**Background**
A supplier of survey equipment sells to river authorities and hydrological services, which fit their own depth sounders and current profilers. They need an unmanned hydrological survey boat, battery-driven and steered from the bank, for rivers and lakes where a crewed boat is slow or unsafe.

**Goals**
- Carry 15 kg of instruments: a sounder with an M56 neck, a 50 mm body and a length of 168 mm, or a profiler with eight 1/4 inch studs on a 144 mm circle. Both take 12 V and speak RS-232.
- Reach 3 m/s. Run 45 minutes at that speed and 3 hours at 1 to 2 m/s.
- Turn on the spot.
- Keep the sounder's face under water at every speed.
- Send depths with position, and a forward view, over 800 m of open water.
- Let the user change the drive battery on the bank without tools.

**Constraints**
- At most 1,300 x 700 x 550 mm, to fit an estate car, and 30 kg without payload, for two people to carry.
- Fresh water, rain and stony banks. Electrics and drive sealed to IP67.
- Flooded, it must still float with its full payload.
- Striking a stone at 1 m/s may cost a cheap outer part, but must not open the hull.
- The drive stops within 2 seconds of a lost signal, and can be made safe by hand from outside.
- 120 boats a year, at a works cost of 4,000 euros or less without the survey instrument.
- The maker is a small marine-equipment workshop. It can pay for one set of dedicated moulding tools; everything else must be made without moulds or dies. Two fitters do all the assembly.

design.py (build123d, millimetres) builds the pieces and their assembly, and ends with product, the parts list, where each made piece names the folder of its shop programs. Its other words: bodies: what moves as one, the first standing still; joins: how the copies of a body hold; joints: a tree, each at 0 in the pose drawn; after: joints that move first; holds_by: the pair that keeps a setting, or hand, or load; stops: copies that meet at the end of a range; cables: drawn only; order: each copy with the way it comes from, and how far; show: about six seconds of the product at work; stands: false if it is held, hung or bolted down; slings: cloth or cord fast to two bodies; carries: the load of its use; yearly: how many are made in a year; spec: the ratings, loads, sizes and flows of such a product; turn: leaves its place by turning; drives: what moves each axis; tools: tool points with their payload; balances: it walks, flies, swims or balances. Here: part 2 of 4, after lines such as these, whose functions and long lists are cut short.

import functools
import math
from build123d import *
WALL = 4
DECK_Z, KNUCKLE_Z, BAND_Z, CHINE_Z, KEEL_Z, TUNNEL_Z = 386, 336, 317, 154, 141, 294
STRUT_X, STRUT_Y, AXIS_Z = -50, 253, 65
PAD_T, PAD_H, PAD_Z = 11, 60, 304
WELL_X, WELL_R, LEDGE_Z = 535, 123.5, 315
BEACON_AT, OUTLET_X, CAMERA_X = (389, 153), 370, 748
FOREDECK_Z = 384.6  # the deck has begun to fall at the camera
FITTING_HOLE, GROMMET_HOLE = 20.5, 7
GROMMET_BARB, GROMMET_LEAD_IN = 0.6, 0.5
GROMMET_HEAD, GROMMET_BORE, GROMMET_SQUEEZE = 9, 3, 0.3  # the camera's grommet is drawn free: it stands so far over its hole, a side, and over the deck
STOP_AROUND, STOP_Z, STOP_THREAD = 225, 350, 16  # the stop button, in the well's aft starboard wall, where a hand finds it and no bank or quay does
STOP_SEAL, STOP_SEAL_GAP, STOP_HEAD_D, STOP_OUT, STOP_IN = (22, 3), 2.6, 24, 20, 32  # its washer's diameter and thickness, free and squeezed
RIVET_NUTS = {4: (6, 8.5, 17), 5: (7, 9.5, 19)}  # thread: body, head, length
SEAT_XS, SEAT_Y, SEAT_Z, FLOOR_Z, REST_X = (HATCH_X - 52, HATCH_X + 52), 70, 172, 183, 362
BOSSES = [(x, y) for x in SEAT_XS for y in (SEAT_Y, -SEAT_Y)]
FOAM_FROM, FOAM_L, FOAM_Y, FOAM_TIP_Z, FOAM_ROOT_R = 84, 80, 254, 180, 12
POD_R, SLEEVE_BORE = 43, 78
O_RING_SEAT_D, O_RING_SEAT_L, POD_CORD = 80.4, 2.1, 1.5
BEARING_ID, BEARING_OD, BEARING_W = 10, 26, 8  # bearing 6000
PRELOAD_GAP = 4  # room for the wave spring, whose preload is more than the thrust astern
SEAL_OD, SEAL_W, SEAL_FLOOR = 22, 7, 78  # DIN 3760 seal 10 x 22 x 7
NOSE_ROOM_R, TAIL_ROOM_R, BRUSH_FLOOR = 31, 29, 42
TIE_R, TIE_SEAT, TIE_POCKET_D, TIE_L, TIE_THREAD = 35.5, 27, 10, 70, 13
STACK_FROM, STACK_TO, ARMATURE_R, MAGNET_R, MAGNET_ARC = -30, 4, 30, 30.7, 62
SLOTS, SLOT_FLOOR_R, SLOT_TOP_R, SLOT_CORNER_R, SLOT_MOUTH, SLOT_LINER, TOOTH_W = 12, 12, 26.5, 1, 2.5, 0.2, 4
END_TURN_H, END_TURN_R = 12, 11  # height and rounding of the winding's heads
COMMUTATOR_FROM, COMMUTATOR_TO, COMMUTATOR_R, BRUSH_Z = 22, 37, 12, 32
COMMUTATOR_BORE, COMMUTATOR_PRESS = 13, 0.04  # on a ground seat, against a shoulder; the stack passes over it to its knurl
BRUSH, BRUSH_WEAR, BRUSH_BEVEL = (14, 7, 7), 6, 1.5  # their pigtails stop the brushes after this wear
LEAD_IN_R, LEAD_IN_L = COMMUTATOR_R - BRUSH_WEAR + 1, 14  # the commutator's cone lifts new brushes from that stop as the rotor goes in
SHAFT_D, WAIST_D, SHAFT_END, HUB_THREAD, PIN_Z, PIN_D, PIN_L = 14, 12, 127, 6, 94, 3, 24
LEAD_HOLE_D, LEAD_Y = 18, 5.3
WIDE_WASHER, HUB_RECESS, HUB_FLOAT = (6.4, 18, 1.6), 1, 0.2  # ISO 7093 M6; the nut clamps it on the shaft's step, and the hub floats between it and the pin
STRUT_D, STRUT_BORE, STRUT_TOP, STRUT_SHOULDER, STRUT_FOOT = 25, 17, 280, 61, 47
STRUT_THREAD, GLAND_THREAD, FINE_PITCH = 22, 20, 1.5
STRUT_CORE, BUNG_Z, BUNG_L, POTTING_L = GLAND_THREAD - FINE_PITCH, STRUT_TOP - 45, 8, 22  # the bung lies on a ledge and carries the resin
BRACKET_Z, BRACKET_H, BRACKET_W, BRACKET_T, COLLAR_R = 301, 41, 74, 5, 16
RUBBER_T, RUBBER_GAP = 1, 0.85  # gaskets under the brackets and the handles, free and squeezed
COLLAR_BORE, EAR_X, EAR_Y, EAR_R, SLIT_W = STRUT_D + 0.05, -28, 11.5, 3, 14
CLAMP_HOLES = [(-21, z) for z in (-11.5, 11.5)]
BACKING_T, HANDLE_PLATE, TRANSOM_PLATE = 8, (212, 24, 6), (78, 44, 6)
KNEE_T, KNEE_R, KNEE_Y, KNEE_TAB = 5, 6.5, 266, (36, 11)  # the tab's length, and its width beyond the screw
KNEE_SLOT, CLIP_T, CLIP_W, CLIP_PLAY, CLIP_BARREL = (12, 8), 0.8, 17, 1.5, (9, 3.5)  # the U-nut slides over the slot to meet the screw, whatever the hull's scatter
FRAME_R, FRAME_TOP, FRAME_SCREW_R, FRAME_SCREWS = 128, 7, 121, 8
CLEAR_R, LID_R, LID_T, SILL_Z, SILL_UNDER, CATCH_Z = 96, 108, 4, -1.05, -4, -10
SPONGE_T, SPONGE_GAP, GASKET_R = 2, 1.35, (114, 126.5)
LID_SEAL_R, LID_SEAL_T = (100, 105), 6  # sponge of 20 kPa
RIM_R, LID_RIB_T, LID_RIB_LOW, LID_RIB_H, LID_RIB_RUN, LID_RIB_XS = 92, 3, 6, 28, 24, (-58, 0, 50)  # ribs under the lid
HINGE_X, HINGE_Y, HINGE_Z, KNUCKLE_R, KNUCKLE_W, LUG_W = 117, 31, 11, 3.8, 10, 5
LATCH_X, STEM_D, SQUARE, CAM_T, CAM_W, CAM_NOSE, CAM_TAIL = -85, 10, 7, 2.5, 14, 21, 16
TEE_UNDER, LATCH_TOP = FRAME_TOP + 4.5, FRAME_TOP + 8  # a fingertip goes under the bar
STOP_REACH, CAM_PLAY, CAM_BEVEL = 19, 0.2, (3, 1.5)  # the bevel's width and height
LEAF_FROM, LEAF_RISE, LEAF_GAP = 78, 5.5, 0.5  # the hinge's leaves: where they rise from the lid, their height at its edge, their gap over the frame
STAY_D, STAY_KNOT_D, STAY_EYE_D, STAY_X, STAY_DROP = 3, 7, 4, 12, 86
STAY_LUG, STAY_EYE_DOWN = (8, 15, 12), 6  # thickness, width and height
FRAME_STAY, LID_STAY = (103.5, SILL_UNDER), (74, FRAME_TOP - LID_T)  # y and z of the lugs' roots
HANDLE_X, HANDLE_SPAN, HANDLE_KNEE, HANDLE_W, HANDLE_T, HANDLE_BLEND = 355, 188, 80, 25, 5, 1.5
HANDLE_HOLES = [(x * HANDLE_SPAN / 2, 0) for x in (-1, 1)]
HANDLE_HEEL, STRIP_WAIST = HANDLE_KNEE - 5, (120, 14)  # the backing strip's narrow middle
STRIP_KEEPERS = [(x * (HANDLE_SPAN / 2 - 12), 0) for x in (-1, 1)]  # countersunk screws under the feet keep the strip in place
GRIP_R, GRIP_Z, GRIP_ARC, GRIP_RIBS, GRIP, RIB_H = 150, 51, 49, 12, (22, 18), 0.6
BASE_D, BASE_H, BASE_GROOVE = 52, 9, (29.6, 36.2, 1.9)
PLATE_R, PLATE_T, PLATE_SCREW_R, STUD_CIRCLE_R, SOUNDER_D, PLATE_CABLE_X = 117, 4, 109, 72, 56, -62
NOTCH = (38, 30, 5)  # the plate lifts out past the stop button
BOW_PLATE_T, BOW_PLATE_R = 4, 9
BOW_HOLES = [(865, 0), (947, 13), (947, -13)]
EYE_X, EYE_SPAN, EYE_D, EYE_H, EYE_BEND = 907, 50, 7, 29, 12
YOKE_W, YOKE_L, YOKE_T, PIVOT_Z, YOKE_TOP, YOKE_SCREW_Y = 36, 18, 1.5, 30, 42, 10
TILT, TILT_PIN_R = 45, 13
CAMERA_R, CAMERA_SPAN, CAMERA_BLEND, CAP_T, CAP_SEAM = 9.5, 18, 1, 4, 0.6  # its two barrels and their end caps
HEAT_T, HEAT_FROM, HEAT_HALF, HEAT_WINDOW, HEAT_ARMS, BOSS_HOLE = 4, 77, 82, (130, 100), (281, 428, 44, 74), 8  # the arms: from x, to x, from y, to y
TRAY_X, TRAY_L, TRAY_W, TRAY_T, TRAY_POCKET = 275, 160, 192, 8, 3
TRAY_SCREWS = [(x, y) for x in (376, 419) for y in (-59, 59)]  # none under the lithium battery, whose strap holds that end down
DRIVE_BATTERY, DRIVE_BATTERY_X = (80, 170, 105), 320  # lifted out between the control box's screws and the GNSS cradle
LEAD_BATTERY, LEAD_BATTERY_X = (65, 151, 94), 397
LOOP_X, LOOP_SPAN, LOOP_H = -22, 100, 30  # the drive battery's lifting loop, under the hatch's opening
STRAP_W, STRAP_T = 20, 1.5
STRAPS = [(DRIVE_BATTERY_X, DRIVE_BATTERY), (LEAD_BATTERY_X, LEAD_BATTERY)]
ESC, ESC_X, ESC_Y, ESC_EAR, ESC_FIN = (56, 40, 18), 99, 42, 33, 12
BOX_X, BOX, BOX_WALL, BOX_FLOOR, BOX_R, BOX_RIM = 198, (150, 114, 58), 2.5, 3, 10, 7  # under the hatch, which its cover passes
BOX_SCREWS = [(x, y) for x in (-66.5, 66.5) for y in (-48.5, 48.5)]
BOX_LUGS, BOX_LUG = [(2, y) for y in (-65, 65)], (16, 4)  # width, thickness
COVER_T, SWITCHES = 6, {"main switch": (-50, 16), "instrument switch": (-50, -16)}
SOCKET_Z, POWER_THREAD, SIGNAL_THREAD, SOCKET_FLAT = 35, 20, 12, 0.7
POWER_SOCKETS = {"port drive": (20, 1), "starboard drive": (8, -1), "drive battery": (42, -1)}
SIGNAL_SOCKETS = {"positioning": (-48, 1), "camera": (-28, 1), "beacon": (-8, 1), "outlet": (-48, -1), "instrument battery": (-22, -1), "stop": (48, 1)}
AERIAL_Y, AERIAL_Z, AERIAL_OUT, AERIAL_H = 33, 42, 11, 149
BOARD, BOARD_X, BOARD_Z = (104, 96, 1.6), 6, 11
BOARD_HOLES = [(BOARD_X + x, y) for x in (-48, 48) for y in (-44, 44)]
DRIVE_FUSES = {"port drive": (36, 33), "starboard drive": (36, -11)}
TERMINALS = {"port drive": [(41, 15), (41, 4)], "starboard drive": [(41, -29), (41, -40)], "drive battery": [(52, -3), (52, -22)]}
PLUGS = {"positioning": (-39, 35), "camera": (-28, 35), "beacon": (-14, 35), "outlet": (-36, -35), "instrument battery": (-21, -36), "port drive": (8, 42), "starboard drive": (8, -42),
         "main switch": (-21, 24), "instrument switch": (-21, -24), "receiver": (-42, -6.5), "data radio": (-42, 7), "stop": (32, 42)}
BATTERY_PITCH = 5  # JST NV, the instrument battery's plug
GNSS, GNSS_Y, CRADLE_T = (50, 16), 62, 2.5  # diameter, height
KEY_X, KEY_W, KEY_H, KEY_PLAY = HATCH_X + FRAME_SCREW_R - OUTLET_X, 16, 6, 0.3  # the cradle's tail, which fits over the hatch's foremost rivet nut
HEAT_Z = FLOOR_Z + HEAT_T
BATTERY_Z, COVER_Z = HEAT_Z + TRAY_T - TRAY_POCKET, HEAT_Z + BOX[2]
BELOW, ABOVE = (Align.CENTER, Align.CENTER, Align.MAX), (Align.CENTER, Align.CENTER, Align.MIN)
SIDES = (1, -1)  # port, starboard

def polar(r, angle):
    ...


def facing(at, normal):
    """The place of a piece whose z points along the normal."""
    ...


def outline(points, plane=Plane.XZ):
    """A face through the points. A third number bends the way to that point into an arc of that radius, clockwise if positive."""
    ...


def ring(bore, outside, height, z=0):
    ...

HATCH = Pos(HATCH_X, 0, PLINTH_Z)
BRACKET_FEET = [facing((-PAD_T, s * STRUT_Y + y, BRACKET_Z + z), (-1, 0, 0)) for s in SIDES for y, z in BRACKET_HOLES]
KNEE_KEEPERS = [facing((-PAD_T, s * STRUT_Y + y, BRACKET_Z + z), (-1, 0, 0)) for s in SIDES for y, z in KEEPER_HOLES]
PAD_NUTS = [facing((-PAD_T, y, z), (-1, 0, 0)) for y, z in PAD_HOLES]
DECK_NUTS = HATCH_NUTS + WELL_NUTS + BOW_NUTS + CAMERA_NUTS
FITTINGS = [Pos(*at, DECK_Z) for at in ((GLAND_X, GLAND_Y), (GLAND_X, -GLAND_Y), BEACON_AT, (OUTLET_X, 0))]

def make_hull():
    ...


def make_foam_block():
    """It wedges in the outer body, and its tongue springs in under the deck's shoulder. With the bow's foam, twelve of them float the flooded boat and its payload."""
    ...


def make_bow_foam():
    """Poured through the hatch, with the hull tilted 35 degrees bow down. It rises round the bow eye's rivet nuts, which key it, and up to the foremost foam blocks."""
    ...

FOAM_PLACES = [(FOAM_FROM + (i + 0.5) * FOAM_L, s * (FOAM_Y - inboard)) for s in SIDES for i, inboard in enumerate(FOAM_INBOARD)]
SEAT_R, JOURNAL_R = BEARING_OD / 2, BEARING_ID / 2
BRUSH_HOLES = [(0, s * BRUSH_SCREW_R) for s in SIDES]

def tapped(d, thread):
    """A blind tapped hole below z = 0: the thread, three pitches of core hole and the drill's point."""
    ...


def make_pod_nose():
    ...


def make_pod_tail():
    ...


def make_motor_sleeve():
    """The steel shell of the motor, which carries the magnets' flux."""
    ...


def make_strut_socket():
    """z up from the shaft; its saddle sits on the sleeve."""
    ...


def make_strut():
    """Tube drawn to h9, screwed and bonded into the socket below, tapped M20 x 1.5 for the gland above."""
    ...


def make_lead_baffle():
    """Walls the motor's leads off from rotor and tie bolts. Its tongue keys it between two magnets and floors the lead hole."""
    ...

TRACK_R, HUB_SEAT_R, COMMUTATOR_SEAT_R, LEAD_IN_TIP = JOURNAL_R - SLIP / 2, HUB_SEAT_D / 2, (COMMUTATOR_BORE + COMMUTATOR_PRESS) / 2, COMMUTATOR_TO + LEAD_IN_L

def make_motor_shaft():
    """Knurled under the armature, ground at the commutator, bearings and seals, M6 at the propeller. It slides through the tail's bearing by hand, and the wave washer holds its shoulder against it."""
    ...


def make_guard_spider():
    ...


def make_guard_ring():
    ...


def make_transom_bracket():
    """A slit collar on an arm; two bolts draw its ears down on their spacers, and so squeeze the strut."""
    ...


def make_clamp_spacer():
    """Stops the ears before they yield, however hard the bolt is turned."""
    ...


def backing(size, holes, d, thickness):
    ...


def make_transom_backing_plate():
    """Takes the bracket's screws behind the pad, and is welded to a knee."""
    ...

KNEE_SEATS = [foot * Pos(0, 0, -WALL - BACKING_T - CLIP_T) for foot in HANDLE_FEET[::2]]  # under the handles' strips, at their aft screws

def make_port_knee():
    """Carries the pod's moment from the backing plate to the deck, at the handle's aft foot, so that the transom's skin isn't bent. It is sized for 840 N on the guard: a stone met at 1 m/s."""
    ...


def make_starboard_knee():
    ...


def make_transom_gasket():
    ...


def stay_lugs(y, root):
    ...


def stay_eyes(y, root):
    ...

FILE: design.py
def make_hatch_lid():
    under, edge = FRAME_TOP - LID_T, math.sqrt(LID_R ** 2 - (HINGE_Y + KNUCKLE_W / 2) ** 2)
    with BuildPart() as lid:
        with Locations((0, 0, under)):
            Cylinder(LID_R, LID_T, align=ABOVE)
            Box(2 * RIM_R, LID_RIB_T, LID_RIB_LOW, align=BELOW)
        add(ring(2 * RIM_R - LID_RIB_T, 2 * RIM_R + LID_RIB_T, LID_RIB_LOW, under - LID_RIB_LOW))
        # Deep ribs keep the rim down on the seal between hinges and latch
        for plane, place in [(Plane.XZ, s * HINGE_Y) for s in SIDES] + [(Plane.YZ, x) for x in LID_RIB_XS]:
            end = math.sqrt(RIM_R ** 2 - place ** 2)
            half = [(end, under), (end, under - LID_RIB_LOW), (end - LID_RIB_RUN, under - LID_RIB_H)]
            extrude(outline(half + [(-u, z) for u, z in half[::-1]], plane.offset(place)), LID_RIB_T / 2, both=True)
        add(stay_lugs(*LID_STAY))
        add(stay_eyes(*LID_STAY), mode=Mode.SUBTRACT)
        # Two ribs rise into the hinge's knuckles
        for s in SIDES:
            with BuildSketch(Plane.XZ.offset(s * HINGE_Y)):
                Polygon((LEAF_FROM, FRAME_TOP), (HINGE_X, FRAME_TOP), (HINGE_X, HINGE_Z + KNUCKLE_R - 0.2), (edge, FRAME_TOP + LEAF_RISE), align=None)
                with Locations((HINGE_X, HINGE_Z)):
                    Circle(KNUCKLE_R - 0.1)
                    Circle(PIN_D / 2 + 0.15, mode=Mode.SUBTRACT)
            extrude(amount=KNUCKLE_W / 2, both=True)
        revolve(outline([(LID_R, FRAME_TOP), (LID_R + 2 * LEAF_GAP, FRAME_TOP + LEAF_GAP), (FRAME_R, FRAME_TOP + LEAF_GAP), (FRAME_R, FRAME_TOP)]), Axis.Z, mode=Mode.SUBTRACT)
        # Boss of the latch, the block that stops its cam at both ends, and a dish for the fingers
        with Locations((LATCH_X, 0, under)):
            Cylinder(STEM_D - 1, under - CATCH_Z - CAM_PLAY, align=BELOW)
            Box(STOP_REACH, STOP_REACH, under - CATCH_Z - CAM_PLAY, align=(Align.MIN, Align.MAX, Align.MAX))
            with Locations((CAM_W / 2, -CAM_W / 2)):
                Box(STOP_REACH - CAM_W / 2, STOP_REACH - CAM_W / 2, under - CATCH_Z + CAM_T, align=(Align.MIN, Align.MAX, Align.MAX))
        with Locations((LATCH_X, 0, FRAME_TOP)):
            Hole(STEM_D / 2 + 0.2)
            add(ring(11.8, 17, 1.5, -1.5), mode=Mode.SUBTRACT)
        with BuildSketch(Plane.XY.offset(FRAME_TOP)):
            with Locations((LATCH_X + 37, 0)):
                SlotOverall(58, 22, rotation=90)
        extrude(amount=-1.5, mode=Mode.SUBTRACT)
    return lid.part


TEE_HUB_R, TEE_ARM, TEE_BAR, TEE_EDGE, SQUARE_END, LATCH_THREAD = 9.5, (37, 11), (48, 10), 1, CATCH_Z - CAM_T + 0.2, 9


def tee_plan():
    with BuildSketch() as plan:
        Circle(TEE_HUB_R)
        Rectangle(*TEE_ARM, align=(Align.MIN, Align.CENTER))
        with Locations((TEE_ARM[0], 0)):
            SlotOverall(*TEE_BAR, rotation=90)
        fillet([v for v in plan.vertices() if abs(abs(v.Y) - TEE_ARM[1] / 2) < 0.01 and v.X < TEE_ARM[0]], 3.5)
    return plan.sketch


def make_latch_handle():
    with BuildPart() as handle:
        extrude(Pos(0, 0, TEE_UNDER) * tee_plan(), LATCH_TOP - TEE_UNDER)
        chamfer(handle.edges().group_by(Axis.Z)[-1], TEE_EDGE)
        with Locations((0, 0, FRAME_TOP)):
            Cylinder(TEE_HUB_R, TEE_UNDER - FRAME_TOP, align=ABOVE)
        with Locations((0, 0, CATCH_Z)):
            Cylinder(STEM_D / 2, FRAME_TOP - CATCH_Z, align=ABOVE)
            Box(SQUARE, SQUARE, CATCH_Z - SQUARE_END, align=BELOW)
        with Locations(Pos(0, 0, SQUARE_END) * Rot(180, 0, 0)):
            add(tapped(4, LATCH_THREAD), mode=Mode.SUBTRACT)
    return handle.part


def cam_plan():
    with BuildSketch() as plan:
        with Locations(((CAM_TAIL - CAM_NOSE) / 2, 0)):
            RectangleRounded(CAM_NOSE + CAM_TAIL, CAM_W, 4)
        Rectangle(SQUARE + 0.25, SQUARE + 0.25, mode=Mode.SUBTRACT)
    return plan.sketch


def make_latch_cam():
    """Its leading edge is bevelled."""
    with BuildPart() as cam:
        extrude(cam_plan(), CAM_T)
        bevel = outline([(CAM_W / 2, CAM_T - CAM_BEVEL[1]), (CAM_W / 2, CAM_T), (CAM_W / 2 - CAM_BEVEL[0], CAM_T)], Plane.YZ)
        extrude(bevel, CAM_NOSE + 1, both=True, mode=Mode.SUBTRACT)
    return cam.part


def lid_stay(side):
    """A cord with a stopper knot behind each eye, 190 between the eyes. With the lid shut it hangs in the cabin."""
    (a, low), (b, high) = ((side * y, root - STAY_EYE_DOWN) for y, root in (FRAME_STAY, LID_STAY))
    knot = -STAY_LUG[0] / 2 - math.sqrt(STAY_KNOT_D ** 2 - STAY_EYE_D ** 2) / 2
    way = [(knot, a, low), (STAY_X, a, low), (STAY_X, a, -STAY_DROP), (STAY_X, b, -STAY_DROP), (STAY_X, b, high), (knot, b, high)]
    with BuildPart() as cord:
        with BuildLine():
            FilletPolyline(*way, radius=2.5 * STAY_D)
        with BuildSketch(Plane(way[0], z_dir=(1, 0, 0))):
            Circle(STAY_D / 2)
        sweep()
        with Locations(way[0], way[-1]):
            Sphere(STAY_KNOT_D / 2, rotation=(0, 90, 0))
    return cord.part


def make_hatch_gasket():
    with BuildPart() as gasket:
        add(ring(2 * GASKET_R[0], 2 * GASKET_R[1], SPONGE_T))
        with PolarLocations(FRAME_SCREW_R, FRAME_SCREWS):
            Hole(4.5 / 2)
    return gasket.part


def make_lid_seal():
    return ring(2 * LID_SEAL_R[0], 2 * LID_SEAL_R[1], LID_SEAL_T)


# ================================================================ Deck fittings
def make_carrying_handle():
    centre = Axis((0, 0, GRIP_Z - GRIP_R), (0, 1, 0))
    z, x = polar(GRIP_R, GRIP_ARC / 2)
    z += GRIP_Z - GRIP_R
    with BuildPart() as handle:
        # Feet and legs
        with BuildSketch(Plane.XZ) as leg:
            toe = (HANDLE_SPAN + HANDLE_W) / 2
            Polygon((HANDLE_HEEL, 0), (toe, 0), (toe, HANDLE_T), (HANDLE_KNEE, HANDLE_T), (x + 5, z + 4), (x - 6, z + 7), (x - 6, z - 1), (x, z - 3), align=None)
            fillet([v for v in leg.vertices() if abs(v.X - HANDLE_KNEE) < 0.01 or abs(v.X - x - 5) < 0.01], 5)
            mirror(about=Plane.YZ)
        extrude(amount=HANDLE_W, both=True)
        with BuildSketch() as plan:
            half = [(-HANDLE_SPAN / 2, HANDLE_W / 2), (-HANDLE_KNEE, HANDLE_W / 2), (-x, 7), (x, 7), (HANDLE_KNEE, HANDLE_W / 2), (HANDLE_SPAN / 2, HANDLE_W / 2)]
            Polygon(*[(u, -v) for u, v in half], *half[::-1], align=None)
            fillet([v for v in plan.vertices() if abs(v.X) < HANDLE_KNEE + 1], 30)
            with GridLocations(HANDLE_SPAN, 0, 2, 1):
                Circle(HANDLE_W / 2)
        extrude(amount=2 * GRIP_Z, mode=Mode.INTERSECT)
        lengthwise = [e for e in handle.edges() if e.bounding_box().min.Z > HANDLE_T - 0.01 and e.bounding_box().size.X > 0.1]
        fillet([e for e in lengthwise if abs(e.center().X) > x + 3 or e.center().Z > z], HANDLE_BLEND)
        # Arched grip with its ribs
        step = GRIP_ARC / GRIP_RIBS
        for start, arc, rise in [(-GRIP_ARC / 2, GRIP_ARC, 0)] + [(-GRIP_ARC / 2 + (k + 0.15) * step, 0.7 * step, RIB_H) for k in range(GRIP_RIBS)]:
            with BuildSketch(Plane.YZ, mode=Mode.PRIVATE) as section:
                with Locations((0, GRIP_Z)):
                    RectangleRounded(GRIP[0] + 2 * rise, GRIP[1] + 2 * rise, 8 + rise)
            revolve(section.sketch.rotate(centre, start), centre, arc)
        with Locations(*[(s * HANDLE_SPAN / 2, 0, HANDLE_T) for s in SIDES]):
            Hole(6.6 / 2)
    return handle.part


def make_handle_backing_plate():
    """One strip under both feet spreads the load along the deck. It is tapped forward; the aft screw passes through into the knee."""
    with BuildPart() as strip:
        add(backing(HANDLE_PLATE, HANDLE_HOLES, 6, BACKING_T))
        with BuildSketch():
            with GridLocations(0, STRIP_WAIST[1] + HANDLE_PLATE[1], 1, 2):
                SlotOverall(STRIP_WAIST[0], HANDLE_PLATE[1])
        extrude(amount=BACKING_T, mode=Mode.SUBTRACT)
        with Locations((*HANDLE_HOLES[0], BACKING_T)):
            Hole(6.6 / 2)
        with Locations(*[(x, y, BACKING_T) for x, y in STRIP_KEEPERS]):
            Hole(3 / 2)
    return strip.part


def make_handle_gasket():
    """It reaches under the heel, over the strip's screw."""
    with BuildPart() as gasket:
        with BuildSketch():
            Circle(HANDLE_W / 2)
            Rectangle(HANDLE_SPAN / 2 - HANDLE_HEEL, HANDLE_W - 4, align=(Align.MIN, Align.CENTER))
            Circle(6.6 / 2, mode=Mode.SUBTRACT)
        extrude(amount=RUBBER_T)
    return gasket.part


def make_beacon_base():
    inside, outside, depth = BASE_GROOVE
    with BuildPart() as base:
        add(ring(FITTING_HOLE, BASE_D, BASE_H))
        chamfer(base.edges().group_by(Axis.Z)[-1].sort_by(SortBy.RADIUS)[-1], 1)
        add(ring(inside, outside, depth), mode=Mode.SUBTRACT)
    return base.part


def make_instrument_plate():
    """The seat of the sounder; the circle of eight holes takes a profiler's 1/4 inch studs."""
    with BuildPart() as plate:
        with BuildSketch():
            Circle(PLATE_R)
            Circle(SOUNDER_D / 2 + 0.25, mode=Mode.SUBTRACT)
            with PolarLocations(STUD_CIRCLE_R, 8, start_angle=22.5):
                Circle(6.6 / 2, mode=Mode.SUBTRACT)
            with Locations((PLATE_CABLE_X, 0)):
                Circle(16 / 2, mode=Mode.SUBTRACT)
            with PolarLocations(PLATE_R, 1, start_angle=STOP_AROUND):
                RectangleRounded(*NOTCH, mode=Mode.SUBTRACT)
        extrude(amount=PLATE_T)
        with Locations((0, 0, PLATE_T)):
            with PolarLocations(PLATE_SCREW_R, 4):
                CounterSinkHole(4.5 / 2, 9 / 2, counter_sink_angle=90)
    return plate.part


def make_bow_plate():
    holes = [(x - EYE_X, y) for x, y in BOW_HOLES]
    with BuildPart() as plate:
        with BuildSketch():
            Polygon(*holes[::-1], align=None)
            offset(amount=BOW_PLATE_R)
            with GridLocations(EYE_SPAN, 0, 2, 1):
                Circle(EYE_D / 2 + 0.1, mode=Mode.SUBTRACT)
        extrude(amount=BOW_PLATE_T)
        with Locations(*[(x, y, BOW_PLATE_T) for x, y in holes]):
            CounterSinkHole(4.5 / 2, 9 / 2, counter_sink_angle=90)
    return plate.part


def make_bow_eye():
    with BuildPart() as eye:
        with BuildLine(Plane.XZ):
            FilletPolyline((-EYE_SPAN / 2, 0), (-EYE_SPAN / 2, EYE_H), (EYE_SPAN / 2, EYE_H), (EYE_SPAN / 2, 0), radius=EYE_BEND)
        with BuildSketch():
            with Locations((-EYE_SPAN / 2, 0)):
                Circle(EYE_D / 2)
        sweep()
    return eye.part


YOKE_TIP_R, YOKE_WAIST = 6, 8
YOKE_CABLE_HOLE = 5  # its rim bears on the grommet's head


def make_camera_bracket():
    with BuildPart() as yoke:
        with BuildSketch(Plane.YZ):
            RectangleRounded(YOKE_W, 3 * YOKE_TOP, 2 * YOKE_T, align=(Align.CENTER, Align.MIN))
            with Locations((0, YOKE_T)):
                RectangleRounded(YOKE_W - 2 * YOKE_T, 3 * YOKE_TOP, YOKE_T, align=(Align.CENTER, Align.MIN), mode=Mode.SUBTRACT)
        extrude(amount=YOKE_L, both=True)
        with BuildSketch(Plane.XZ):
            add(outline([(-YOKE_L / 2, 0), (YOKE_L / 2, 0), (YOKE_L / 2, YOKE_WAIST), (YOKE_TIP_R, YOKE_TOP - YOKE_TIP_R), (0, YOKE_TOP, -YOKE_TIP_R),
                         (-YOKE_TIP_R, YOKE_TOP - YOKE_TIP_R, -YOKE_TIP_R), (-YOKE_L / 2, YOKE_WAIST)], Plane.XY))
            with Locations((0, PIVOT_Z)):
                Circle(4.3 / 2, mode=Mode.SUBTRACT)
        extrude(amount=YOKE_W, both=True, mode=Mode.INTERSECT)
        with Locations(*[(0, s * YOKE_SCREW_Y, YOKE_T) for s in SIDES]):
            Hole(4.5 / 2)
        with Locations((0, 0, YOKE_T)):
            Hole(YOKE_CABLE_HOLE / 2)
    return yoke.part


# ================================================================ Cabin
TRAY_POCKETS = [(DRIVE_BATTERY_X - TRAY_X, DRIVE_BATTERY[0] + 1, DRIVE_BATTERY[1] + 1), (LEAD_BATTERY_X - TRAY_X, LEAD_BATTERY[0] + 1, LEAD_BATTERY[1] + 1)]
POCKET_R, STRAP_SLOT = 5.5, (STRAP_W + 0.4, 5)
STRAP_SLOTS = [(x - TRAY_X, s * ((size[1] + STRAP_T) / 2)) for x, size in STRAPS for s in SIDES]


def make_battery_tray():
    with BuildPart() as tray:
        with BuildSketch():
            RectangleRounded(TRAY_L, TRAY_W, 6, align=(Align.MIN, Align.CENTER))
            with Locations(*STRAP_SLOTS):
                SlotOverall(*STRAP_SLOT, mode=Mode.SUBTRACT)
        extrude(amount=TRAY_T)
        with BuildSketch(Plane.XY.offset(TRAY_T)):
            for x, length, width in TRAY_POCKETS:
                with Locations((x, 0)):
                    RectangleRounded(length, width, POCKET_R)
        extrude(amount=-TRAY_POCKET, mode=Mode.SUBTRACT)
        with Locations(*[(x - TRAY_X, y, TRAY_T - TRAY_POCKET) for x, y in TRAY_SCREWS]):
            CounterSinkHole(4.5 / 2, 9 / 2, counter_sink_angle=90)
    return tray.part


ESC_SCREWS = [(ESC_X, s * ESC_Y + t * ESC_EAR) for s in SIDES for t in SIDES]
LUG_SCREWS = [(BOX_X + x, y) for x, y in BOX_LUGS]


def make_heat_plate():
    """The cabin's chassis: it cools the speed controllers, and carries the control box and, on two arms, the battery tray. Its wide holes take up the bosses' scatter."""
    root, end, inner, outer = HEAT_ARMS
    half = [(HEAT_FROM, HEAT_HALF), (root - 8, HEAT_HALF), (root, outer), (end, outer), (end, inner), (root, inner)]
    with BuildPart() as plate:
        with BuildSketch() as plan:
            Polygon(*[(x, -y) for x, y in half], *half[::-1], align=None)
            with Locations((BOX_X, 0)):
                Rectangle(*HEAT_WINDOW, mode=Mode.SUBTRACT)
            fillet(plan.vertices(), 8)
            with Locations(*ESC_SCREWS, *LUG_SCREWS, *TRAY_SCREWS):
                Circle(4 / 2, mode=Mode.SUBTRACT)
            with Locations(*BOSSES):
                Circle(BOSS_HOLE / 2, mode=Mode.SUBTRACT)
        extrude(amount=HEAT_T)
    return plate.part


def on_box(x, side):
    """The place of a socket on the box's side."""
    return Location(Plane((x, side * BOX[1] / 2, SOCKET_Z), x_dir=(1, 0, 0), z_dir=(0, side, 0)))


def socket_section(d):
    with BuildSketch() as section:
        Circle(d / 2)
        with Locations((d / 2, 0)):
            Rectangle(2 * SOCKET_FLAT, d, mode=Mode.SUBTRACT)
    return section.sketch


AERIAL_FEET = [Pos(-BOX[0] / 2, s * AERIAL_Y, AERIAL_Z) for s in (-1, 1)]  # receiver, data radio


def box_mouth(grow=0):
    with BuildSketch() as mouth:
        Rectangle(BOX[0] - 2 * BOX_RIM + grow, BOX[1] - 2 * BOX_RIM + grow)
        with Locations(*BOX_SCREWS):
            Circle(6 - grow / 2, mode=Mode.SUBTRACT)
    return mouth.sketch


def make_control_box():
    """Sealed with epoxy paint. Nothing passes its walls but sealed sockets, switches and aerial tubes."""
    with BuildPart() as box:
        with BuildSketch():
            RectangleRounded(*BOX[:2], BOX_R)
        extrude(amount=BOX[2])
        with BuildSketch():
            with Locations((BOX_LUGS[0][0], 0)):
                SlotCenterToCenter(math.dist(*BOX_LUGS), BOX_LUG[0], rotation=90)
            with Locations(*BOX_LUGS):
                Circle(4.5 / 2, mode=Mode.SUBTRACT)
        extrude(amount=BOX_LUG[1])
        with BuildSketch(Plane.XY.offset(BOX_FLOOR)):
            RectangleRounded(BOX[0] - 2 * BOX_WALL, BOX[1] - 2 * BOX_WALL, BOX_R - BOX_WALL)
            with Locations(*[(x + math.copysign(1.5, x), y + math.copysign(1.5, y)) for x, y in BOX_SCREWS]):
                RectangleRounded(16, 16, 6, mode=Mode.SUBTRACT)
        extrude(amount=BOX[2] - BOX_FLOOR - 5, mode=Mode.SUBTRACT)
        extrude(Pos(0, 0, BOX[2]) * box_mouth(), -6, mode=Mode.SUBTRACT)
        # The cover bears on a lip round the gasket
        with BuildSketch(Plane.XY.offset(BOX[2])):
            RectangleRounded(BOX[0] - 3, BOX[1] - 3, BOX_R - 1.5)
        extrude(amount=-SPONGE_GAP, mode=Mode.SUBTRACT)
        with Locations(*[(x, y, BOX[2] - SPONGE_GAP) for x, y in BOX_SCREWS]):
            Hole(4.9 / 2, 10)
        with Locations(*[(x, y, BOARD_Z) for x, y in BOARD_HOLES]):
            Cylinder(4, BOARD_Z - 1, align=BELOW)
            Hole(3.9 / 2, 7)
        for sockets, d in ((POWER_SOCKETS, POWER_THREAD), (SIGNAL_SOCKETS, SIGNAL_THREAD)):
            for at in sockets.values():
                extrude(on_box(*at) * socket_section(d + 0.4), -BOX_WALL, mode=Mode.SUBTRACT)
        with Locations(*[foot * Rot(0, -90, 0) for foot in AERIAL_FEET]):
            Hole(6.4 / 2, BOX_WALL)
    return box.part


def make_box_gasket():
    with BuildPart() as gasket:
        with BuildSketch():
            RectangleRounded(BOX[0] - 4, BOX[1] - 4, BOX_R - 2)
            add(box_mouth(), mode=Mode.SUBTRACT)
            with Locations(*BOX_SCREWS):
                Circle(4.5 / 2, mode=Mode.SUBTRACT)
        extrude(amount=SPONGE_T)
    return gasket.part


def make_box_cover():
    """It carries only the two switches, on leads long enough to lift it out of the way of the fuses."""
    with BuildPart() as cover:
        with BuildSketch():
            RectangleRounded(*BOX[:2], BOX_R)
            for places, d in ((BOX_SCREWS, 4.5), (SWITCHES.values(), 12.2)):
                with Locations(*places):
                    Circle(d / 2, mode=Mode.SUBTRACT)
        extrude(amount=COVER_T)
    return cover.part


def make_control_board():
    with BuildPart() as board:
        with BuildSketch():
            with Locations((BOARD_X, 0)):
                RectangleRounded(*BOARD[:2], 3)
            with Locations(*BOARD_HOLES, *[at for pair in TERMINALS.values() for at in pair]):
                Circle(3.2 / 2, mode=Mode.SUBTRACT)
            with Locations(*DRIVE_FUSES.values()):
                Circle(2.4 / 2, mode=Mode.SUBTRACT)
            with Locations(PLUGS["instrument battery"]):
                with GridLocations(BATTERY_PITCH, 0, 2, 1):
                    Circle(1.7 / 2, mode=Mode.SUBTRACT)
        extrude(amount=BOARD[2])
    return board.part


def make_gnss_cradle():
    """Clamped by the deck connector's lock nut, it holds the GNSS unit against the deck, beside the well. Its tail clocks the compass to the hull. z = 0 under the deck."""
    d, height = GNSS
    with BuildPart() as cradle:
        with BuildSketch():
            SlotCenterPoint((0, GNSS_Y / 2), (0, GNSS_Y), 36)
            SlotCenterPoint((KEY_X / 2, 0), (KEY_X, 0), KEY_W)
            Circle(FITTING_HOLE / 2, mode=Mode.SUBTRACT)
        extrude(amount=-CRADLE_T)
        with Locations((KEY_X, 0)):
            Cylinder(KEY_W / 2, KEY_H, align=ABOVE)
        with BuildSketch():
            with Locations((KEY_X, 0)):
                SlotCenterToCenter(2, RIVET_NUTS[4][0] + KEY_PLAY)
        extrude(amount=KEY_H, both=True, mode=Mode.SUBTRACT)
        with Locations((0, GNSS_Y)):
            Cylinder(d / 2 + CRADLE_T, height + CRADLE_T, align=BELOW)
            Cylinder(d / 2 + 0.3, height, align=BELOW, mode=Mode.SUBTRACT)
            Hole(d / 4)
            Box(d, 8.6, height, align=(Align.MAX, Align.CENTER, Align.MAX), mode=Mode.SUBTRACT)
    return cradle.part

# ================================================================ Standard parts
def socket_screw(head, d, length, key, top):
    """A screw with the given outline of its head and a hexagon socket."""
    with BuildPart() as screw:
        revolve(outline([(0, -length), (0.38 * d, -length), (d / 2, 0.12 * d - length), *head, (0, top)]), Axis.Z)
        with BuildSketch(Plane.XY.offset(top)):
            RegularPolygon(key / 2, 6, major_radius=False)
        extrude(amount=-0.4 * d, mode=Mode.SUBTRACT)
    return screw.part


def cap_screw(d, length):
    r = {3: 5.5, 4: 7, 5: 8.5}[d] / 2
    return socket_screw([(d / 2, 0), (r, 0), (r, 0.9 * d), (r - 0.08 * d, d)], d, length, {3: 2.5, 4: 3, 5: 4}[d], d)


def button_screw(d, length):
    r, high = {3: 5.7, 4: 7.6, 6: 10.5}[d] / 2, 0.55 * d
    return socket_screw([(d / 2, 0), (r, 0), (r, 0.15 * high), (0.42 * r, high, -r)], d, length, {3: 2, 4: 2.5, 6: 4}[d], high)


def countersunk_screw(d, length):
    r = {3: 6.7, 4: 9}[d] / 2
    return socket_screw([(d / 2, d / 2 - r), (r, 0)], d, length, {3: 2, 4: 2.5}[d], 0)


def hexagon(flats, height, z=0):
    with BuildPart() as part:
        with BuildSketch(Plane.XY.offset(z)):
            RegularPolygon(flats / 2, 6, major_radius=False)
        extrude(amount=height)
        edge = min(0.06 * flats, height / 4)
        revolve(outline([(0, z), (0.49 * flats, z), (0.6 * flats, z + edge), (0.6 * flats, z + height - edge), (0.49 * flats, z + height), (0, z + height)]), Axis.Z, mode=Mode.INTERSECT)
    return part.part


def nut(d, flats, height, collar=0):
    with BuildPart() as part:
        add(hexagon(flats, height))
        if collar:
            Cylinder(0.44 * flats, height + collar, align=ABOVE)
        Hole(d / 2)
    return part.part


def gland(d, flats, cap, height, bore, thread_l=8):
    """Thread below z = 0, then the base hexagon, the cap nut up to cap, and its dome."""
    with BuildPart() as part:
        revolve(outline([(0, -thread_l), (d / 2, -thread_l), (d / 2, 7), (0.47 * flats, 7), (0.47 * flats, cap), (0.47 * flats - 1.5, height - 1, -2 * (height - cap)), (bore / 2 + 1, height), (0, height)]), Axis.Z)
        add(hexagon(flats, 3.5))
        add(hexagon(0.96 * flats, cap - 5.5, 5.5))
        Hole(bore / 2)
    return part.part


def o_ring(bore, cord):
    with BuildPart() as part:
        Torus((bore + cord) / 2, cord / 2)
    return part.part


def dowel(d, length):
    with BuildPart() as pin:
        Cylinder(d / 2, length, align=ABOVE)
        chamfer(pin.edges().filter_by(GeomType.CIRCLE), 0.3)
    return pin.part


def rivet_nut(d):
    body, head, length = RIVET_NUTS[d]
    with BuildPart() as part:
        revolve(outline([(d / 2, 0), (head / 2, 0), (body / 2, (body - head) / 2), (body / 2, -length), (0, -length), (0, 2 - length), (d / 2, 2 - length)]), Axis.Z)
    return part.part


def grommet(hole, panel, bore):
    with BuildPart() as part:
        revolve(outline([(bore / 2, 1.5), (hole / 2 + 1.5, 1.5), (hole / 2 + 1.5, 0), (hole / 2, 0), (hole / 2, -panel), (hole / 2 + GROMMET_BARB, -panel - 0.1),
                         (hole / 2 - GROMMET_LEAD_IN, -panel - 2), (bore / 2, -panel - 2)]), Axis.Z)
    return part.part


def make_camera_grommet():
    """Tight in its hole. The bracket presses its head into the deck's countersink, which closes it on the cable; its neck lines the bracket's hole."""
    bore, head, waist, tip = GROMMET_BORE / 2, GROMMET_HEAD / 2, GROMMET_HOLE / 2 + GROMMET_SQUEEZE, -WALL - 2
    neck = [(bore, YOKE_T + 0.5), (YOKE_CABLE_HOLE / 2, YOKE_T + 0.5), (YOKE_CABLE_HOLE / 2, GROMMET_SQUEEZE)]
    with BuildPart() as part:
        revolve(outline([*neck, (head, GROMMET_SQUEEZE), (head, 0), (waist, waist - head), (waist, -WALL), (GROMMET_HOLE / 2 - GROMMET_LEAD_IN, tip), (bore, tip)]), Axis.Z)
    return part.part


BOSS_THREAD = 9


def make_chassis_boss():
    with BuildPart() as boss:
        revolve(outline([(0, 0), (14, 0), (14, 3), (9, 3), (9, FLOOR_Z - SEAT_Z), (0, FLOOR_Z - SEAT_Z)]), Axis.Z)
        with Locations((0, 0, FLOOR_Z - SEAT_Z)):
            Hole(6 / 2, BOSS_THREAD)
    return boss.part


def make_knee_nut():
    """z = 0 on top of the tab, whose edge lies toward -y."""
    back, reach = -KNEE_TAB[1] - CLIP_PLAY, CLIP_W / 2
    with BuildPart() as clip:
        with BuildSketch(Plane.YZ):
            with Locations((reach, -KNEE_T / 2)):
                Rectangle(reach - back + CLIP_T, KNEE_T + 2 * CLIP_T, align=(Align.MAX, Align.CENTER))
                Rectangle(reach - back, KNEE_T, align=(Align.MAX, Align.CENTER), mode=Mode.SUBTRACT)
        extrude(amount=CLIP_W / 2, both=True)
        fillet(clip.edges().filter_by(Axis.X).group_by(Axis.Y)[0], 2 * CLIP_T)
        with Locations((0, 0, -KNEE_T - CLIP_T)):
            Cylinder(CLIP_BARREL[0] / 2, CLIP_BARREL[1], align=BELOW)
        with Locations((0, 0, CLIP_T)):
            CounterBoreHole(6 / 2, KNEE_SLOT[1] / 2, CLIP_T)
    return clip.part


def make_shaft_seal():
    with BuildPart() as seal:
        revolve(outline([(SEAL_OD / 2, 0), (SEAL_OD / 2, SEAL_W), (9.5, SEAL_W), (9.5, 1.5), (7, 1.5), (7, 6), (5.6, 6), (JOURNAL_R - 0.25, 4.5), (5.6, 2), (5.6, 0)]), Axis.Z)
    return seal.part


# ================================================================ Bought units
def make_field_magnet():
    with BuildPart() as magnet:
        revolve(outline([(MAGNET_R, STACK_FROM), (SLEEVE_BORE / 2 - 0.05, STACK_FROM), (SLEEVE_BORE / 2 - 0.05, STACK_TO), (MAGNET_R, STACK_TO)]), Axis.Z, MAGNET_ARC)
    return magnet.part


def slot_sections(inset):
    """The slots between parallel teeth, or with an inset the room inside their liners."""
    with BuildSketch(Plane.XY.offset(STACK_FROM)) as slots:
        Circle(SLOT_TOP_R - inset)
        Circle(SLOT_FLOOR_R + inset, mode=Mode.SUBTRACT)
        with PolarLocations(ARMATURE_R / 2, SLOTS, start_angle=180 / SLOTS):
            Rectangle(ARMATURE_R, TOOTH_W + 2 * inset, mode=Mode.SUBTRACT)
        fillet(slots.vertices(), SLOT_CORNER_R - inset)
    return slots.sketch


def make_armature():
    """The slotted stack of insulated laminations, electrical steel M400-50A."""
    with BuildPart() as stack:
        add(ring(SHAFT_D, 2 * ARMATURE_R, STACK_TO - STACK_FROM, STACK_FROM))
        extrude(slot_sections(0), STACK_TO - STACK_FROM, mode=Mode.SUBTRACT)
        with PolarLocations(ARMATURE_R - 4.5, SLOTS):
            Box(10, SLOT_MOUTH, 100, mode=Mode.SUBTRACT)
    return stack.part


def make_armature_winding():
    """Lap wound: twelve coils, each 34 turns of 0.8 mm wire."""
    with BuildPart() as winding:
        for z, way in ((STACK_FROM, -1), (STACK_TO, 1)):
            top = z + END_TURN_H * way
            revolve(outline([(9, z), (SLOT_TOP_R, z), (SLOT_TOP_R, top - END_TURN_R * way), (SLOT_TOP_R - END_TURN_R, top, -END_TURN_R * way), (9, top)]), Axis.Z)
        extrude(slot_sections(SLOT_LINER), STACK_TO - STACK_FROM)
        with Locations((0, 0, STACK_TO + 11)):
            with PolarLocations(13.5, SLOTS):
                Cylinder(1, COMMUTATOR_FROM - STACK_TO - 11, align=ABOVE)
    return winding.part


def make_commutator():
    with BuildPart() as bars:
        add(ring(COMMUTATOR_BORE, 2 * COMMUTATOR_R, COMMUTATOR_TO - COMMUTATOR_FROM, COMMUTATOR_FROM))
        add(ring(COMMUTATOR_BORE, 30, 3, COMMUTATOR_FROM))
        with PolarLocations(COMMUTATOR_R + 1, SLOTS, start_angle=15):
            Box(5, 0.6, 100, mode=Mode.SUBTRACT)
        bore = COMMUTATOR_BORE / 2
        revolve(outline([(bore, COMMUTATOR_TO), (COMMUTATOR_R, COMMUTATOR_TO), (LEAD_IN_R, LEAD_IN_TIP), (bore, LEAD_IN_TIP)]), Axis.Z)
    return bars.part


BRUSH_PLATE_T, TERMINAL_X = 2.5, 26.7


def make_brush_holder():
    """A constant-force spring in each box follows its brush through all its wear."""
    with BuildPart() as holder:
        add(ring(28, 2 * TAIL_ROOM_R - 0.4, BRUSH_PLATE_T, BRUSH_FLOOR - BRUSH_PLATE_T))
        with Locations((0, 0, BRUSH_FLOOR - 1)):
            with PolarLocations(COMMUTATOR_R + 1, 4, start_angle=45):
                Box(BRUSH[0] + 1, 10, BRUSH_FLOOR - 1 - BRUSH_Z + 5, align=(Align.MIN, Align.CENTER, Align.MAX))
            with Locations(*[(TERMINAL_X - 1, s * LEAD_Y) for s in SIDES]):
                Box(4, 4.5, 8, align=BELOW)
        with Locations((0, 0, BRUSH_Z)):
            with PolarLocations(COMMUTATOR_R + BRUSH[0] / 2, 4, start_angle=45):
                Box(*BRUSH, mode=Mode.SUBTRACT)
        with Locations(*[(x, y, BRUSH_FLOOR) for x, y in BRUSH_HOLES]):
            Hole(3.4 / 2)
    return holder.part


def make_carbon_brush():
    with BuildPart() as brush:
        with Locations((0, 0, BRUSH_Z)):
            Box(COMMUTATOR_R + BRUSH[0], *BRUSH[1:], align=(Align.MIN, Align.CENTER, Align.CENTER))
        # Bedded to the commutator, and bevelled where its cone comes in
        face, edge = COMMUTATOR_R + 0.02, BRUSH_Z - BRUSH[2] / 2
        revolve(outline([(0, edge), (face + BRUSH_BEVEL, edge), (face, edge + BRUSH_BEVEL), (face, edge + BRUSH[2]), (0, edge + BRUSH[2])]), Axis.Z, mode=Mode.SUBTRACT)
    return brush.part


CORE_Y, JACKET_IN = 3.5, 12


def make_lead_bung():
    with BuildPart() as bung:
        Cylinder(STRUT_CORE / 2 + 0.3, BUNG_L, align=ABOVE)
        with Locations(*[(0, s * CORE_Y, BUNG_L) for s in SIDES]):
            Hole(1.5)
    return bung.part


def make_lead_potting():
    """Round the end of the cable's jacket and its two cores."""
    with BuildPart() as plug:
        Cylinder(STRUT_CORE / 2, POTTING_L, align=ABOVE)
        with Locations((0, 0, POTTING_L)):
            Hole(6.05, JACKET_IN)
            with GridLocations(0, 2 * CORE_Y, 1, 2):
                Hole(1.55)
    return plug.part


def make_beacon():
    with BuildPart() as beacon:
        revolve(outline([(2.5, -BASE_H - 13), (GLAND_THREAD / 2, -BASE_H - 13), (GLAND_THREAD / 2, 0), (23, 0), (23, 42), (0, 65, -23), (0, -10), (2.5, -10)]), Axis.Z)
    return beacon.part


OUTLET_H, OUTLET_Z, OUTLET_REACH = 32, 22, 45


def make_deck_connector():
    with BuildPart() as outlet:
        Cylinder(18, OUTLET_H, align=ABOVE)
        chamfer(outlet.edges().sort_by(Axis.Z)[-1], 1)
        Cylinder(GLAND_THREAD / 2, 13, align=BELOW)
        with BuildSketch(Plane.YZ):
            with Locations((0, OUTLET_Z)):
                Circle(7)
        extrude(amount=OUTLET_REACH)
        with BuildSketch(Plane.YZ.offset(OUTLET_REACH - 16)):
            with Locations((0, OUTLET_Z)):
                RegularPolygon(7.5, 6, major_radius=False)
        extrude(amount=13)
    return outlet.part


def make_camera():
    """Origin on its pivot."""
    half = YOKE_W / 2 - YOKE_T
    with BuildPart() as camera:
        with BuildSketch(Plane.XZ):
            with GridLocations(CAMERA_SPAN, 0, 2, 1):
                Circle(CAMERA_R)
        extrude(amount=half, both=True)
        # Seams of the end caps, and the block under the hood
        with Locations(*[facing((t * CAMERA_SPAN / 2, s * (half - CAP_T), 0), (0, s, 0)) for s in SIDES for t in SIDES]):
            add(ring(2 * (CAMERA_R - CAP_SEAM), 2 * CAMERA_R, CAP_SEAM), mode=Mode.SUBTRACT)
        with BuildSketch(Plane.XZ):
            with Locations((0, 5)):
                Rectangle(17, 28)
        extrude(amount=half, both=True)
        hood = extrude(outline([(-15, 15), (15, 15, 32), (15, 18), (-15, 18, -32)]), YOKE_W / 2 + 1, both=True, mode=Mode.PRIVATE)
        add(hood.fillet(CAMERA_BLEND, hood.faces().sort_by(Axis.Z)[-1].edges()))
        with Locations((18, 0, 0)):
            Cylinder(6, 6, rotation=(0, 90, 0))
        # Pins that end the tilt on the bracket's arms
        with GridLocations(2 * TILT_PIN_R, 0, 2, 1):
            Cylinder(1.5, YOKE_W, rotation=(90, 0, 0))
        with Locations(*[facing((0, s * half, 0), (0, s, 0)) for s in SIDES]):
            Hole(2, 8)
    return camera.part


POWER_PLUG, SIGNAL_PLUG, PLUG_IN = (13, 17, 16), (9, 14, 13), 8  # spigot, grip, length of the grip
SOUNDER_L, SOUNDER_BODY_D, SOUNDER_THREAD_L = 168, 50, 30  # the nut slides over the thinner body
SOUNDER_SOCKET = facing((-SOUNDER_BODY_D / 2, 0, -77), (-1, 0, 0))


def plug_spigot(size, depth):
    """Keyed by a flat."""
    with BuildPart() as spigot:
        Cylinder(size[0] / 2, depth, align=BELOW)
        with Locations((size[0] / 2, 0, 0)):
            Box(2, size[0], depth, align=BELOW, mode=Mode.SUBTRACT)
    return spigot.part


def make_plug(size):
    with BuildPart() as plug:
        Cylinder(size[1] / 2, size[2], align=ABOVE)
        chamfer(plug.edges().sort_by(Axis.Z)[-1], 1.5)
        add(plug_spigot(size, PLUG_IN))
    return plug.part


SOCKET_FLANGE, SOCKET_THREAD_L = 3, 8.5


def make_panel_socket(size, d):
    """z = 0 on the outside of the wall."""
    with BuildPart() as socket:
        Cylinder(d / 2 + 2.5, SOCKET_FLANGE, align=ABOVE)
        extrude(socket_section(d), -SOCKET_THREAD_L)
        with Locations((0, 0, SOCKET_FLANGE)):
            add(plug_spigot(size, PLUG_IN + 1), mode=Mode.SUBTRACT)
    return socket.part


def make_echo_sounder():
    """Its socket is flush with its side; the plug goes in after the nut."""
    r = SOUNDER_BODY_D / 2
    with BuildPart() as sounder:
        revolve(outline([(0, 1.5), (30, 1.5), (31, 0), (SOUNDER_D / 2, 0), (SOUNDER_D / 2, -SOUNDER_THREAD_L), (r, -SOUNDER_THREAD_L - 3), (r, 3 - SOUNDER_L), (r - 3, -SOUNDER_L, 3), (0, -SOUNDER_L)]), Axis.Z)
        with Locations(SOUNDER_SOCKET):
            add(plug_spigot(SIGNAL_PLUG, PLUG_IN + 1), mode=Mode.SUBTRACT)
    return sounder.part


def make_gnss_module():
    """Its cable's outlet points aft, and keys it in the cradle."""
    d, height = GNSS
    with BuildPart() as unit:
        Cylinder(d / 2, height, align=BELOW)
        fillet(unit.edges().sort_by(Axis.Z)[-1], 4)
        with Locations((0, 0, 5 - height)):
            Cylinder(4, d / 2 + 7, rotation=(0, 90, 0), align=BELOW)
    return unit.part


def block(size, radius=2):
    with BuildPart() as case:
        with BuildSketch():
            RectangleRounded(*size[:2], radius)
        extrude(amount=size[2])
    return case.part


BATTERY_SOCKET, LEAD_TERMINALS = (-26, -64), [(-22.5, 60), (22.5, 60)]  # plus, minus
TAB, RECEPTACLE, FUSE_HOLDER, FUSE_HOLDER_Y = (0.8, 6.3, 6), (10, 15, 12), (16, 36, 14), 15


def make_drive_battery():
    with BuildPart() as battery:
        with BuildSketch(Plane.YZ.offset(LOOP_X)):
            with Locations((0, DRIVE_BATTERY[2])):
                RectangleRounded(LOOP_SPAN, 2 * LOOP_H, LOOP_H - 10)
                offset(amount=-2 * STRAP_T, mode=Mode.SUBTRACT)
        extrude(amount=STRAP_W / 2, both=True)
        add(block(DRIVE_BATTERY, 5))
        with Locations((*BATTERY_SOCKET, DRIVE_BATTERY[2])):
            add(plug_spigot(POWER_PLUG, PLUG_IN + 1), mode=Mode.SUBTRACT)
    return battery.part


def make_instrument_battery():
    with BuildPart() as battery:
        add(block(LEAD_BATTERY, 5))
        with Locations(*[(x, y, LEAD_BATTERY[2]) for x, y in LEAD_TERMINALS]):
            Box(*TAB, align=ABOVE)
    return battery.part


def make_receptacle():
    with BuildPart() as receptacle:
        add(block(RECEPTACLE, 1))
        Box(TAB[0] - 0.04, TAB[1], TAB[2] + 1, align=ABOVE, mode=Mode.SUBTRACT)
    return receptacle.part


def strap(size):
    """A loop round a battery, through the tray and under the heat plate's arms; z = 0 under these."""
    with BuildPart() as loop:
        with BuildSketch(Plane.YZ):
            with Locations((0, (size[2] + BATTERY_Z - FLOOR_Z) / 2)):
                RectangleRounded(size[1] + 2 * STRAP_T, size[2] + BATTERY_Z - FLOOR_Z + 2 * STRAP_T, STRAP_T)
                Rectangle(size[1], size[2] + BATTERY_Z - FLOOR_Z, mode=Mode.SUBTRACT)
        extrude(amount=STRAP_W / 2, both=True)
    return loop.part


ESC_SOCKET = facing((0, ESC[1] / 2, 9.5), (0, 1, 0))


def make_speed_controller():
    with BuildPart() as esc:
        add(block(ESC, 3))
        Box(2 * ESC_EAR + 10, 10, 3, align=ABOVE)
        with Locations((0, 0, ESC[2])):
            with GridLocations(0, 5, 1, 7):
                Box(ESC[0] - 10, 1.5, ESC_FIN, align=ABOVE)
            Cylinder(6.5, ESC_FIN, align=ABOVE)  # outlet of its lead
        with GridLocations(2 * ESC_EAR, 0, 2, 1):
            Hole(4.5 / 2)
        with Locations(ESC_SOCKET):
            add(plug_spigot(POWER_PLUG, PLUG_IN + 1), mode=Mode.SUBTRACT)
    return esc.part


SWITCH_DEPTH = 16


def make_switch():
    """z = 0 under the panel."""
    with BuildPart() as switch:
        Box(14, 18, SWITCH_DEPTH - 4, align=BELOW)
        with GridLocations(0, 5, 1, 2):
            Box(3, 0.8, SWITCH_DEPTH, align=BELOW)
        revolve(outline([(0, 0), (6, 0), (6, COVER_T + 5), (2, COVER_T + 5), (3, COVER_T + 19), (0, COVER_T + 22, -3)]), Axis.Z)
    return switch.part


STOP_THREAD_L = 12


def make_stop_button():
    """z = 0 on the well's wall. Pressed, it stays in until its head is twisted."""
    r, head, flange = STOP_THREAD / 2, STOP_HEAD_D / 2, STOP_SEAL[0] / 2
    with BuildPart() as button:
        revolve(outline([(0, -STOP_IN), (r - 1, -STOP_IN), (r - 1, -STOP_THREAD_L), (r, -STOP_THREAD_L), (r, STOP_SEAL_GAP), (flange, STOP_SEAL_GAP), (flange, STOP_SEAL_GAP + 3), (r - 1, STOP_SEAL_GAP + 3),
                         (r - 1, STOP_OUT - 10), (head, STOP_OUT - 10), (head, STOP_OUT - 3), (head - 3, STOP_OUT, -3), (0, STOP_OUT)]), Axis.Z)
    return button.part


RECEIVER, SATELLITE, DATA_RADIO = (22, 44, 14), (24, 18, 7), (22, 42, 10)
RADIO_X, RECEIVER_Y, SATELLITE_Y, DATA_RADIO_Z = -59.5, -18, 31, 33


def make_receiver():
    """One of its two wire aerials lies along the box; the other is led up a tube, at right angles to it."""
    end = RECEIVER[1] / 2 - 1
    with BuildPart() as receiver:
        add(block(RECEIVER))
        wire = [(6, end, 7), (6, end + 12, 7), (6, end + 12, 24), (46, end + 12, 24)]
        with BuildLine():
            FilletPolyline(*wire, radius=5)
        with BuildSketch(Plane(wire[0], z_dir=(0, 1, 0))):
            Circle(0.6)
        sweep()
    return receiver.part


AERIAL_THREAD_L, AERIAL_BEND = 7, 7


def make_aerial_tube():
    """Holds a wire aerial upright just under the deck, 130 above the water. Its foot points forward, through the box's wall at x = 0."""
    with BuildPart() as tube:
        add(nut(2, 10, 3).rotate(Axis.Y, -90))
        Cylinder(3, AERIAL_THREAD_L, rotation=(0, 90, 0), align=ABOVE)
        for radius, top, mode in ((2.5, AERIAL_H, Mode.ADD), (1, AERIAL_H - 2, Mode.SUBTRACT)):
            with BuildLine(Plane.XZ):
                FilletPolyline((AERIAL_THREAD_L, 0), (-AERIAL_OUT, 0), (-AERIAL_OUT, top), radius=AERIAL_BEND)
            with BuildSketch(Plane.YZ.offset(AERIAL_THREAD_L)):
                Circle(radius)
            sweep(mode=mode)
    return tube.part


# ================================================================ Places
PODS = [Location(Plane((STRUT_X, s * STRUT_Y, AXIS_Z), x_dir=(0, 0, 1), z_dir=(1, 0, 0))) for s in SIDES]
STRUTS = [Pos(STRUT_X, s * STRUT_Y, AXIS_Z) for s in SIDES]
BRACKETS = [Pos(STRUT_X, s * STRUT_Y, BRACKET_Z) for s in SIDES]
CLAMPS = [bracket * facing((x, s * EAR_Y, z), (0, s, 0)) for bracket, s in zip(BRACKETS, SIDES) for x, z in CLAMP_HOLES]
LATCH, CAMERA = HATCH * Pos(LATCH_X, 0, 0), Pos(CAMERA_X, 0, FOREDECK_Z + PIVOT_Z)
PLATE, MODULE, COVER = Pos(WELL_X, 0, LEDGE_Z), Pos(BOX_X, 0, HEAT_Z), Pos(BOX_X, 0, COVER_Z)
SOUNDER, CRADLE = PLATE * Pos(0, 0, PLATE_T), Pos(OUTLET_X, 0, DECK_Z - WALL)
ESCS = [Pos(ESC_X, s * ESC_Y, HEAT_Z) * Rot(0, 0, 90) for s in SIDES]
POWER_PLACES, SIGNAL_PLACES = ([MODULE * on_box(*at) for at in sockets.values()] for sockets in (POWER_SOCKETS, SIGNAL_SOCKETS))
BATTERY_PLUG = Pos(DRIVE_BATTERY_X, 0, BATTERY_Z) * Pos(*BATTERY_SOCKET, DRIVE_BATTERY[2])
RECEPTACLES = [Pos(LEAD_BATTERY_X + x, y, BATTERY_Z + LEAD_BATTERY[2]) for x, y in LEAD_TERMINALS]
LEAD_FUSE = RECEPTACLES[0] * Pos(0, FUSE_HOLDER_Y - LEAD_TERMINALS[0][1])
ACROSS = Location(Plane.YZ)
OVER = Rot(180, 0, 0)
GLAND_H, GLAND_THREAD_L, WASHER_T, LOCK_NUT_T = 28, 10, 1, 5
LOCK_NUTS = [place * Pos(0, 0, -WALL - LOCK_NUT_T - under) for place, under in zip(FITTINGS, (0, 0, 0, CRADLE_T))]

if __name__ == "__main__":
    foam_block = make_foam_block()
    boss, transom_plate, handle_plate, handle = make_chassis_boss(), make_transom_backing_plate(), make_handle_backing_plate(), make_carrying_handle()
    bracket, strut, socket, sleeve = make_transom_bracket(), make_strut(), make_strut_socket(), make_motor_sleeve()
    nose, tail, shaft, spider, guard = make_pod_nose(), make_pod_tail(), make_motor_shaft(), make_guard_spider(), make_guard_ring()
    magnet, armature, winding, commutator = make_field_magnet(), make_armature(), make_armature_winding(), make_commutator()
    holder, brush, seal, potting = make_brush_holder(), make_carbon_brush(), make_shaft_seal(), make_lead_potting()
    baffle, bung, spacer, knee_nut = make_lead_baffle(), make_lead_bung(), make_clamp_spacer(), make_knee_nut()
    inner_ring, outer_ring, wave_spring = ring(BEARING_ID, 15.1, BEARING_W), ring(15.7, BEARING_OD, BEARING_W), ring(21, 25.5, PRELOAD_GAP)
    pod_o_ring, bonded_washer, pin, hinge_pin = o_ring(SLEEVE_BORE, POD_CORD), ring(4.1, 7.2, WASHER_T), dowel(PIN_D, PIN_L), dowel(PIN_D, 20)
    tie_bolt, clamp_bolt, clamp_nut = cap_screw(4, TIE_L), cap_screw(5, 30), nut(5, 8, 4.7, 1.5)
    wide_washer, propeller_nut, foot_washer, spring_washer = ring(*WIDE_WASHER), nut(HUB_THREAD, 10, 5.2, 1.8), ring(6.1, 18, 1.6), ring(4.3, 9, 0.5)
    foot_gasket, transom_gasket, bracket_washer = make_handle_gasket(), make_transom_gasket(), ring(6.1, 11, WASHER_T)
    m3x8, m4x8, m4x12, m6x12, m6x20, m6x30 = (button_screw(*size) for size in ((3, 8), (4, 8), (4, 12), (6, 12), (6, 20), (6, 30)))
    sunk_m3, sunk_m4, short_m4 = countersunk_screw(3, 10), countersunk_screw(4, 16), countersunk_screw(4, 10)
    big_gland = gland(GLAND_THREAD, 27, 21, GLAND_H, 12, GLAND_THREAD_L)
    lock_nut, panel_nut, deck_nut, pad_nut = nut(GLAND_THREAD, 26, LOCK_NUT_T), nut(12, 14, 2.5), rivet_nut(4), rivet_nut(5)
    esc, plug, signal_plug, switch = make_speed_controller(), make_plug(POWER_PLUG), make_plug(SIGNAL_PLUG), make_switch()
    power_socket, signal_socket, power_nut = make_panel_socket(POWER_PLUG, POWER_THREAD), make_panel_socket(SIGNAL_PLUG, SIGNAL_THREAD), nut(POWER_THREAD, 24, 4)
    receptacle, aerial_tube, aerial_nut = make_receptacle(), make_aerial_tube(), nut(6, 10, 3.2)
    cover_insert, board_insert = ring(4, 5, 8, -8), ring(3, 4, 5, -5)
    assembly = Compound(children=[
        Pos(0, 0, 0) * make_hull(),  # Hull-1
        *[Pos(x, y, 0) * Rot(0, 0, 0 if y > 0 else 180) * Pos(-FOAM_L / 2, 0, 0) * ACROSS * foam_block for x, y in FOAM_PLACES],  # Foam block
        Pos(0, 0, 0) * make_bow_foam(),  # Bow foam-1
        *[Pos(x, y, SEAT_Z) * boss for x, y in BOSSES],  # Chassis boss
        *[place * deck_nut for place in DECK_NUTS],  # Deck rivet nut
        *[place * pad_nut for place in PAD_NUTS],  # Pad rivet nut
        # Transom
        *[place * bracket for place in BRACKETS],  # Transom bracket
        *[Pos(-PAD_T - RUBBER_T, s * STRUT_Y, BRACKET_Z) * ACROSS * transom_gasket for s in SIDES],  # Transom gasket
        *[Pos(WALL - PAD_T, s * STRUT_Y, PAD_Z) * ACROSS * transom_plate for s in SIDES],  # Transom backing plate
        Pos(0, 0, 0) * make_port_knee(),  # Port knee-1
        Pos(0, 0, 0) * make_starboard_knee(),  # Starboard knee-1
        *[seat * Rot(0, 0, 90 - 90 * s) * knee_nut for seat, s in zip(KNEE_SEATS, SIDES)],  # Knee nut
        *[place * short_m4 for place in KNEE_KEEPERS],  # Backing plate screw
        *[place * Pos(0, 0, RUBBER_GAP + BRACKET_T) * bracket_washer for place in BRACKET_FEET],  # Bracket screw seal
        *[place * Pos(0, 0, RUBBER_GAP + BRACKET_T + WASHER_T) * m6x20 for place in BRACKET_FEET],  # Bracket screw with thread sealant
        *[place * clamp_bolt for place in CLAMPS],  # Clamp bolt
        *[place * Pos(0, 0, -EAR_Y - SLIT_W / 2) * spacer for place in CLAMPS],  # Clamp spacer
        *[place * Pos(0, 0, -2 * EAR_Y) * OVER * clamp_nut for place in CLAMPS],  # Clamp lock nut
        # Pods
        *[place * strut for place in STRUTS],  # Strut
        *[place * socket for place in STRUTS],  # Strut socket
        *[place * Pos(0, 0, BUNG_Z) * bung for place in STRUTS],  # Lead bung
        *[place * Pos(0, 0, BUNG_Z + BUNG_L) * potting for place in STRUTS],  # Lead potting
        *[place * Pos(0, 0, STRUT_TOP) * big_gland for place in STRUTS],  # Strut gland
        *[pod * sleeve for pod in PODS],  # Motor sleeve
        *[pod * nose for pod in PODS],  # Pod nose
        *[pod * tail for pod in PODS],  # Pod tail
